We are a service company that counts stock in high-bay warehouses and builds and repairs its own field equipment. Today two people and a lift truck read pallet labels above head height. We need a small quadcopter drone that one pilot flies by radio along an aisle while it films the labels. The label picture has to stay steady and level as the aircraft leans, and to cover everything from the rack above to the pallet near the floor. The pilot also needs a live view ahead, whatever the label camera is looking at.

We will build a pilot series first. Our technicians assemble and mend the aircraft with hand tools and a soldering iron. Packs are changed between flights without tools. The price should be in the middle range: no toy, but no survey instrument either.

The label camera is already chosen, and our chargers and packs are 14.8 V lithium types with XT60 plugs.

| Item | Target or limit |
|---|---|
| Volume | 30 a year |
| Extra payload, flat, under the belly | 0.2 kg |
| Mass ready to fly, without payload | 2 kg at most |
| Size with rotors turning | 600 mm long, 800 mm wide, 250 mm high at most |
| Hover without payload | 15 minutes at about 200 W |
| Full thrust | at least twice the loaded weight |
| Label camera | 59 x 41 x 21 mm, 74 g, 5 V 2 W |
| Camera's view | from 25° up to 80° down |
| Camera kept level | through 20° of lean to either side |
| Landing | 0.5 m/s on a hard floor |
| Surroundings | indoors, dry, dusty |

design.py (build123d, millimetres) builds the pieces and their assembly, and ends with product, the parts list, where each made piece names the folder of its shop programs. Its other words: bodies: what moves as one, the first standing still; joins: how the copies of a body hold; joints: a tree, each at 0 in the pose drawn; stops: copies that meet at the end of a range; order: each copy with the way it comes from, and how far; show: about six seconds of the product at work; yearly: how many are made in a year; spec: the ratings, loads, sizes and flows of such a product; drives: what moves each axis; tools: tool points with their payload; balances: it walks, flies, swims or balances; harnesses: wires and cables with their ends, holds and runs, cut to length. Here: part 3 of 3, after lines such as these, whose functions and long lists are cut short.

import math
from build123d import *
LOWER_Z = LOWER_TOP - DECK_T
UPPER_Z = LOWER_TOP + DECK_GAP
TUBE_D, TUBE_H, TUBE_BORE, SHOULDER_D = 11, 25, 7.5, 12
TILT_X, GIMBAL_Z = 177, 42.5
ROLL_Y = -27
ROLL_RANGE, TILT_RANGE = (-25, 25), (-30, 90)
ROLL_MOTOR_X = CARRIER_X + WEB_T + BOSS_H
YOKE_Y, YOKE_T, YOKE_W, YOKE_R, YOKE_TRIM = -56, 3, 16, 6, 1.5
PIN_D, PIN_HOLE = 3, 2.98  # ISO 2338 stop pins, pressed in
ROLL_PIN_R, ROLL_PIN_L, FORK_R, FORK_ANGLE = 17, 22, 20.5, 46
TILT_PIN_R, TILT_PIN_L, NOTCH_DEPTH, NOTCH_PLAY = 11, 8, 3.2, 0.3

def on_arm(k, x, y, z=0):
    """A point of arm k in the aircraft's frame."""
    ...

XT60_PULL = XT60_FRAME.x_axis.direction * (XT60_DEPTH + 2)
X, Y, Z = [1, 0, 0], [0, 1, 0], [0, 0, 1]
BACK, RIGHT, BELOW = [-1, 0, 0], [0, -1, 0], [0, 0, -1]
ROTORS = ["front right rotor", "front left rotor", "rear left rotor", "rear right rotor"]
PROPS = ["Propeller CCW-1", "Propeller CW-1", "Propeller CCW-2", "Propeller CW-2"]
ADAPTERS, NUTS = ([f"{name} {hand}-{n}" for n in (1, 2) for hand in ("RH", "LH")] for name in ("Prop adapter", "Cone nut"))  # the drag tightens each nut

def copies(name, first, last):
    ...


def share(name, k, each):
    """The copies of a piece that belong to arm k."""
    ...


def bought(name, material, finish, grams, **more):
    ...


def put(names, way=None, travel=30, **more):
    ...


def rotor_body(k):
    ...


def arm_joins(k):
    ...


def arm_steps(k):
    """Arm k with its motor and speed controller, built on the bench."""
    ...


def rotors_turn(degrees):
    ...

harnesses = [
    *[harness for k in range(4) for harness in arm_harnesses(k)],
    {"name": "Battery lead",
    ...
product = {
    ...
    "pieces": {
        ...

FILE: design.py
        "Arm tie": bought("cable tie 2.5 x 150", "PA6", "grey plastic", 0.3, flexible=True),
        "Receiver tie": bought("cable tie 2.5 x 200", "PA6", "black plastic", 0.4, flexible=True),
        "Video tie": bought("cable tie 2.5 x 150", "PA6", "black plastic", 0.3, flexible=True),
        "Frame screw": {"bought": "ISO4762 M3x8"},
        "Motor screw": {"bought": "ISO4762 M3x8"},
        "Short screw": {"bought": "ISO4762 M3x6"},
        "Adapter screw": {"bought": "ISO4762 M2x6"},
        "Nose screw": {"bought": "ISO4762 M2x6"},
        "Small screw": {"bought": "ISO4762 M2x10"},
        "Hub screw": {"bought": "ISO4762 M2x8"},
        "Washer": {"bought": "ISO7089 M3"},
        "Roll stop pin": {"bought": f"ISO2338 {PIN_D}x{ROLL_PIN_L}"},
        "Tilt stop pin": {"bought": f"ISO2338 {PIN_D}x{TILT_PIN_L}"},
        "Clinch nut": {"bought": "CLINCH M3"},
        "Small insert": {"bought": "INSERT M2x4"},
        "Set screw": {"bought": "ISO4026 M3x8"},
        "Sensor screw": {"bought": "ISO4762 M2x10"},
        "Insert": {"bought": "INSERT M3x6"},
    },
    "bodies": {
        "frame": ["Lower deck-1"],
        **{name: rotor_body(k) for k, name in enumerate(ROTORS)},
        "yoke": ["Roll bell-1", "Yoke-1", "Tilt stop pin-1", "Tilt stator-1", *copies("Nose screw", 1, 8)],
        "cradle": ["Tilt bell-1", "Tilt hub-1", "Set screw-1", *copies("Hub screw", 1, 3), *copies("Small insert", 1, 5), "Cradle-1",
                   "Sensor board-1", "Sensor cover-1", *copies("Sensor screw", 1, 2), "Label camera-1", "Camera strap-1"],
    },
    "joins": [  # the glue of tapes, pad and puck is a self-adhesive film
        *[join for k in range(4) for join in arm_joins(k)],
        ["Long tape-5", "Speed controller-3", "glue"], ["Receiver-1", "Long tape-5", "glue"], ["Receiver tie-1", "Arm-3", "tie"], ["Arm tie-1", "Arm-3", "tie"],
        ["Controller tape-1", "Lower deck-1", "glue"], ["Flight controller-1", "Controller tape-1", "glue"],
        ["Lamp tape-1", "Lower deck-1", "glue"], ["Lamp-1", "Lamp tape-1", "glue"], ["Battery pad-1", "Lower deck-1", "glue"],
        *[[c, held, "tie"] for c in copies("Battery strap", 1, 2) for held in ("Battery-1", "Lower deck-1")],  # hook and loop
        ["Payload strap-1", "Lower deck-1", "tie"],  # hook and loop
        ["Battery plug-1", "Power plug-1", "press"],  # sprung contacts, plugged by hand
        ["Pilot plate-1", "Lower deck-1", "glue"],  # the lower tabs only, so that the upper deck lifts off
        ["Mast-1", "Mast foot-1", "glue"], ["Mast-1", "Mast seat-1", "glue"], ["Puck-1", "Mast seat-1", "glue"],
        *[[c, "Battery stop-1", "press"] for c in copies("Insert", 25, 26)], *[[c, "Cradle-1", "press"] for c in copies("Small insert", 1, 5)],  # knurled and melted in
        *[[c, "Upper deck-1", "press"] for c in copies("Clinch nut", 1, 7)], ["Roll stop pin-1", "Gimbal carrier-1", "press"], ["Tilt stop pin-1", "Yoke-1", "press"],
        ["Video tape-1", "Video stand-1", "glue"], ["Video transmitter-1", "Video tape-1", "glue"], ["Video tie-1", "Video transmitter-1", "tie"], ["Video tie-1", "Video stand-1", "tie"],
        *[[c, plate, "snap"] for c in copies("Damper", 1, 4) for plate in ("Gimbal wall-1", "Gimbal carrier-1")],
        *[[f"Safety tie-{n}", f"Damper-{n + row}", "tie"] for n in (1, 2) for row in (0, 2)],
        ["Camera strap-1", "Label camera-1", "tie"], ["Camera strap-1", "Cradle-1", "tie"],  # hook and loop
    ],
    "joints": [
        *[{"name": name, "type": "hinge", "on": "frame", "moves": name, "at": on_arm(k, 0, 0, UPPER_Z + TUBE_H / 2), "axis": Z} for k, name in enumerate(ROTORS)],
        {"name": "camera roll", "type": "hinge", "on": "frame", "moves": "yoke", "at": [ROLL_MOTOR_X + 6, ROLL_Y, GIMBAL_Z], "axis": X, "range": list(ROLL_RANGE)},
        {"name": "camera tilt", "type": "hinge", "on": "yoke", "moves": "cradle", "at": [TILT_X, YOKE_Y - 6, GIMBAL_Z], "axis": Y, "range": list(TILT_RANGE)},
    ],
    "stops": [
        *[{"joint": "camera roll", "at": angle, "between": ["Yoke-1", "Roll stop pin-1"]} for angle in ROLL_RANGE],
        *[{"joint": "camera tilt", "at": angle, "between": ["Tilt hub-1", "Tilt stop pin-1"]} for angle in TILT_RANGE],
    ],
    "drives": [  # a rotor hovers at 5,300 rpm on 0.064 N m, and lifts 12.6 N at 9,000 rpm on 0.19 N m
        *[{"joint": name, "by": [f"Stator core-{k + 1}", f"Flux ring-{k + 1}"], "rated": 0.1, "peak": 0.2, "speed": 54000} for k, name in enumerate(ROTORS)],
        {"joint": "camera roll", "by": ["Roll stator-1", "Roll bell-1"], "rated": 0.02, "peak": 0.03, "speed": 200},
        {"joint": "camera tilt", "by": ["Tilt stator-1", "Tilt bell-1"], "rated": 0.02, "peak": 0.03, "speed": 200},
    ],
    "tools": [{"on": "Lower deck-1", "at": [0, 0, LOWER_Z], "payload_kg": 0.2}],
    "balances": True,  # it flies
    "harnesses": harnesses,
    "order": [
        put("Lower deck-1"),
        *[step for k in range(4) for step in (*arm_steps(k), put(f"@arm {k + 1}", Z, 60), put(share("Frame screw", k, 2), BELOW))],
        put(copies("Post", 1, 7), Z, 50), put(copies("Frame screw", 9, 15), BELOW),
        {"group": "battery stop", "steps": [put("Battery stop-1"), put(copies("Insert", 25, 26), BELOW, 10)]},
        put("@battery stop", Z, 50), put(copies("Frame screw", 46, 47), BELOW),
        put(["Controller tape-1", "Battery pad-1"], Z, 50), put("Flight controller-1", Z, 50),
        put("Lamp tape-1", BELOW), put(["Lamp-1", "Lamp lens-1"], BELOW),
        put("Long tape-5", BELOW, 40), put("Receiver-1", BELOW, 40), put(["Receiver tie-1", "Arm tie-1"], in_place="tied"),
        {"group": "cradle", "steps": [
            put("Cradle-1"), put(copies("Small insert", 1, 3), RIGHT, 10), put("Tilt hub-1", RIGHT, 10), put(copies("Hub screw", 1, 3), RIGHT, 15),
            put(copies("Small insert", 4, 5), BACK, 10), put("Sensor board-1", BACK, 10), put("Sensor cover-1", BACK, 10), put(copies("Sensor screw", 1, 2), BACK, 15)]},
        {"group": "pinned yoke", "steps": [put("Yoke-1"), put("Tilt stop pin-1", RIGHT, 12)]},
        {"group": "gimbal", "steps": [
            put("Gimbal carrier-1"), put("Roll stop pin-1", X, 12), put(["Roll stator-1", "Roll bell-1"], X), put(copies("Small screw", 1, 4), BACK, 15),
            put(copies("Damper", 1, 4), BACK, 20), put("Gimbal wall-1", BACK, 20), put(copies("Safety tie", 1, 2), in_place="threaded"),
            put("@pinned yoke", X), put(copies("Nose screw", 1, 4), X, 65), put(["Tilt stator-1", "Tilt bell-1"], RIGHT), put(copies("Nose screw", 5, 8), Y, 20),
            put("@cradle", Y, 80), put("Set screw-1", X, 15)]},
        put("@gimbal", Z, 60), put(copies("Short screw", 1, 2), BELOW),
        {"group": "pilot camera", "steps": [put("Pilot plate-1"), put("Pilot camera-1", BACK), put(copies("Nose screw", 9, 12), X, 20)]},
        put("@pilot camera", Z, 50),
        {"group": "upper deck", "steps": [put("Upper deck-1"), put(copies("Clinch nut", 1, 7), BELOW, 10)]},
        put("@upper deck", Z, 70), put(copies("Frame screw", 16, 38) + copies("Short screw", 3, 4), Z, 20),
        # Mast and transmitter are screwed on from above, so they are changed with the frame shut
        put("Mast foot-1", Z), put(copies("Frame screw", 42, 45), Z), put("Mast-1", Z), put("Mast seat-1", Z), put("Puck-1", Z),
        put("Video stand-1", Z), put(copies("Washer", 17, 19), Z, 70), put(copies("Frame screw", 39, 41), Z, 70),
        put("Video tape-1", RIGHT), put("Video transmitter-1", RIGHT), put("Video tie-1", in_place="tied"), put(["Aerial nut-1", "Aerial whip-1"], Z, 15),
        put("Label camera-1", Z, 60), put("Camera strap-1", in_place="wound"),
        put("Payload strap-1", in_place="wound"),
        # The propellers go on while the aircraft is dead; the pack is fitted and plugged only for a flight
        put(PROPS, Z), put(copies("Prop washer", 1, 4), Z, 15), put(NUTS, Z, 15),
        put(["Battery-1", "Battery plug-1", "Balance plug-1"], BACK, 140), put(copies("Battery strap", 1, 2), in_place="wound"),
        put("Power plug-1", path=[list(XT60_PULL), list(XT60_PULL + Vector(0, 0, 30))]),
    ],
    "show": [
        {"move": rotors_turn(720), "seconds": 1, "steady": True},
        {"move": {**rotors_turn(2160), "camera tilt": -28}, "seconds": 1, "steady": True},
        {"move": {**rotors_turn(4320), "camera tilt": 80}, "seconds": 1.5, "steady": True},
        {"move": {**rotors_turn(5760), "camera tilt": 0, "camera roll": 20}, "seconds": 1, "steady": True},
        {"move": {**rotors_turn(7200), "camera roll": -20}, "seconds": 1, "steady": True},
        {"move": {**rotors_turn(7920), "camera roll": 0}, "seconds": 0.5, "steady": True},
    ],
    "spec": {
        "grams": 1620,
        "volts": 14.8, "watts": 200, "run_hours": 0.25,
        "loads": [{"on": f"Motor base-{k + 1}", "newtons": 13, "way": Z} for k in range(4)],
    },
}
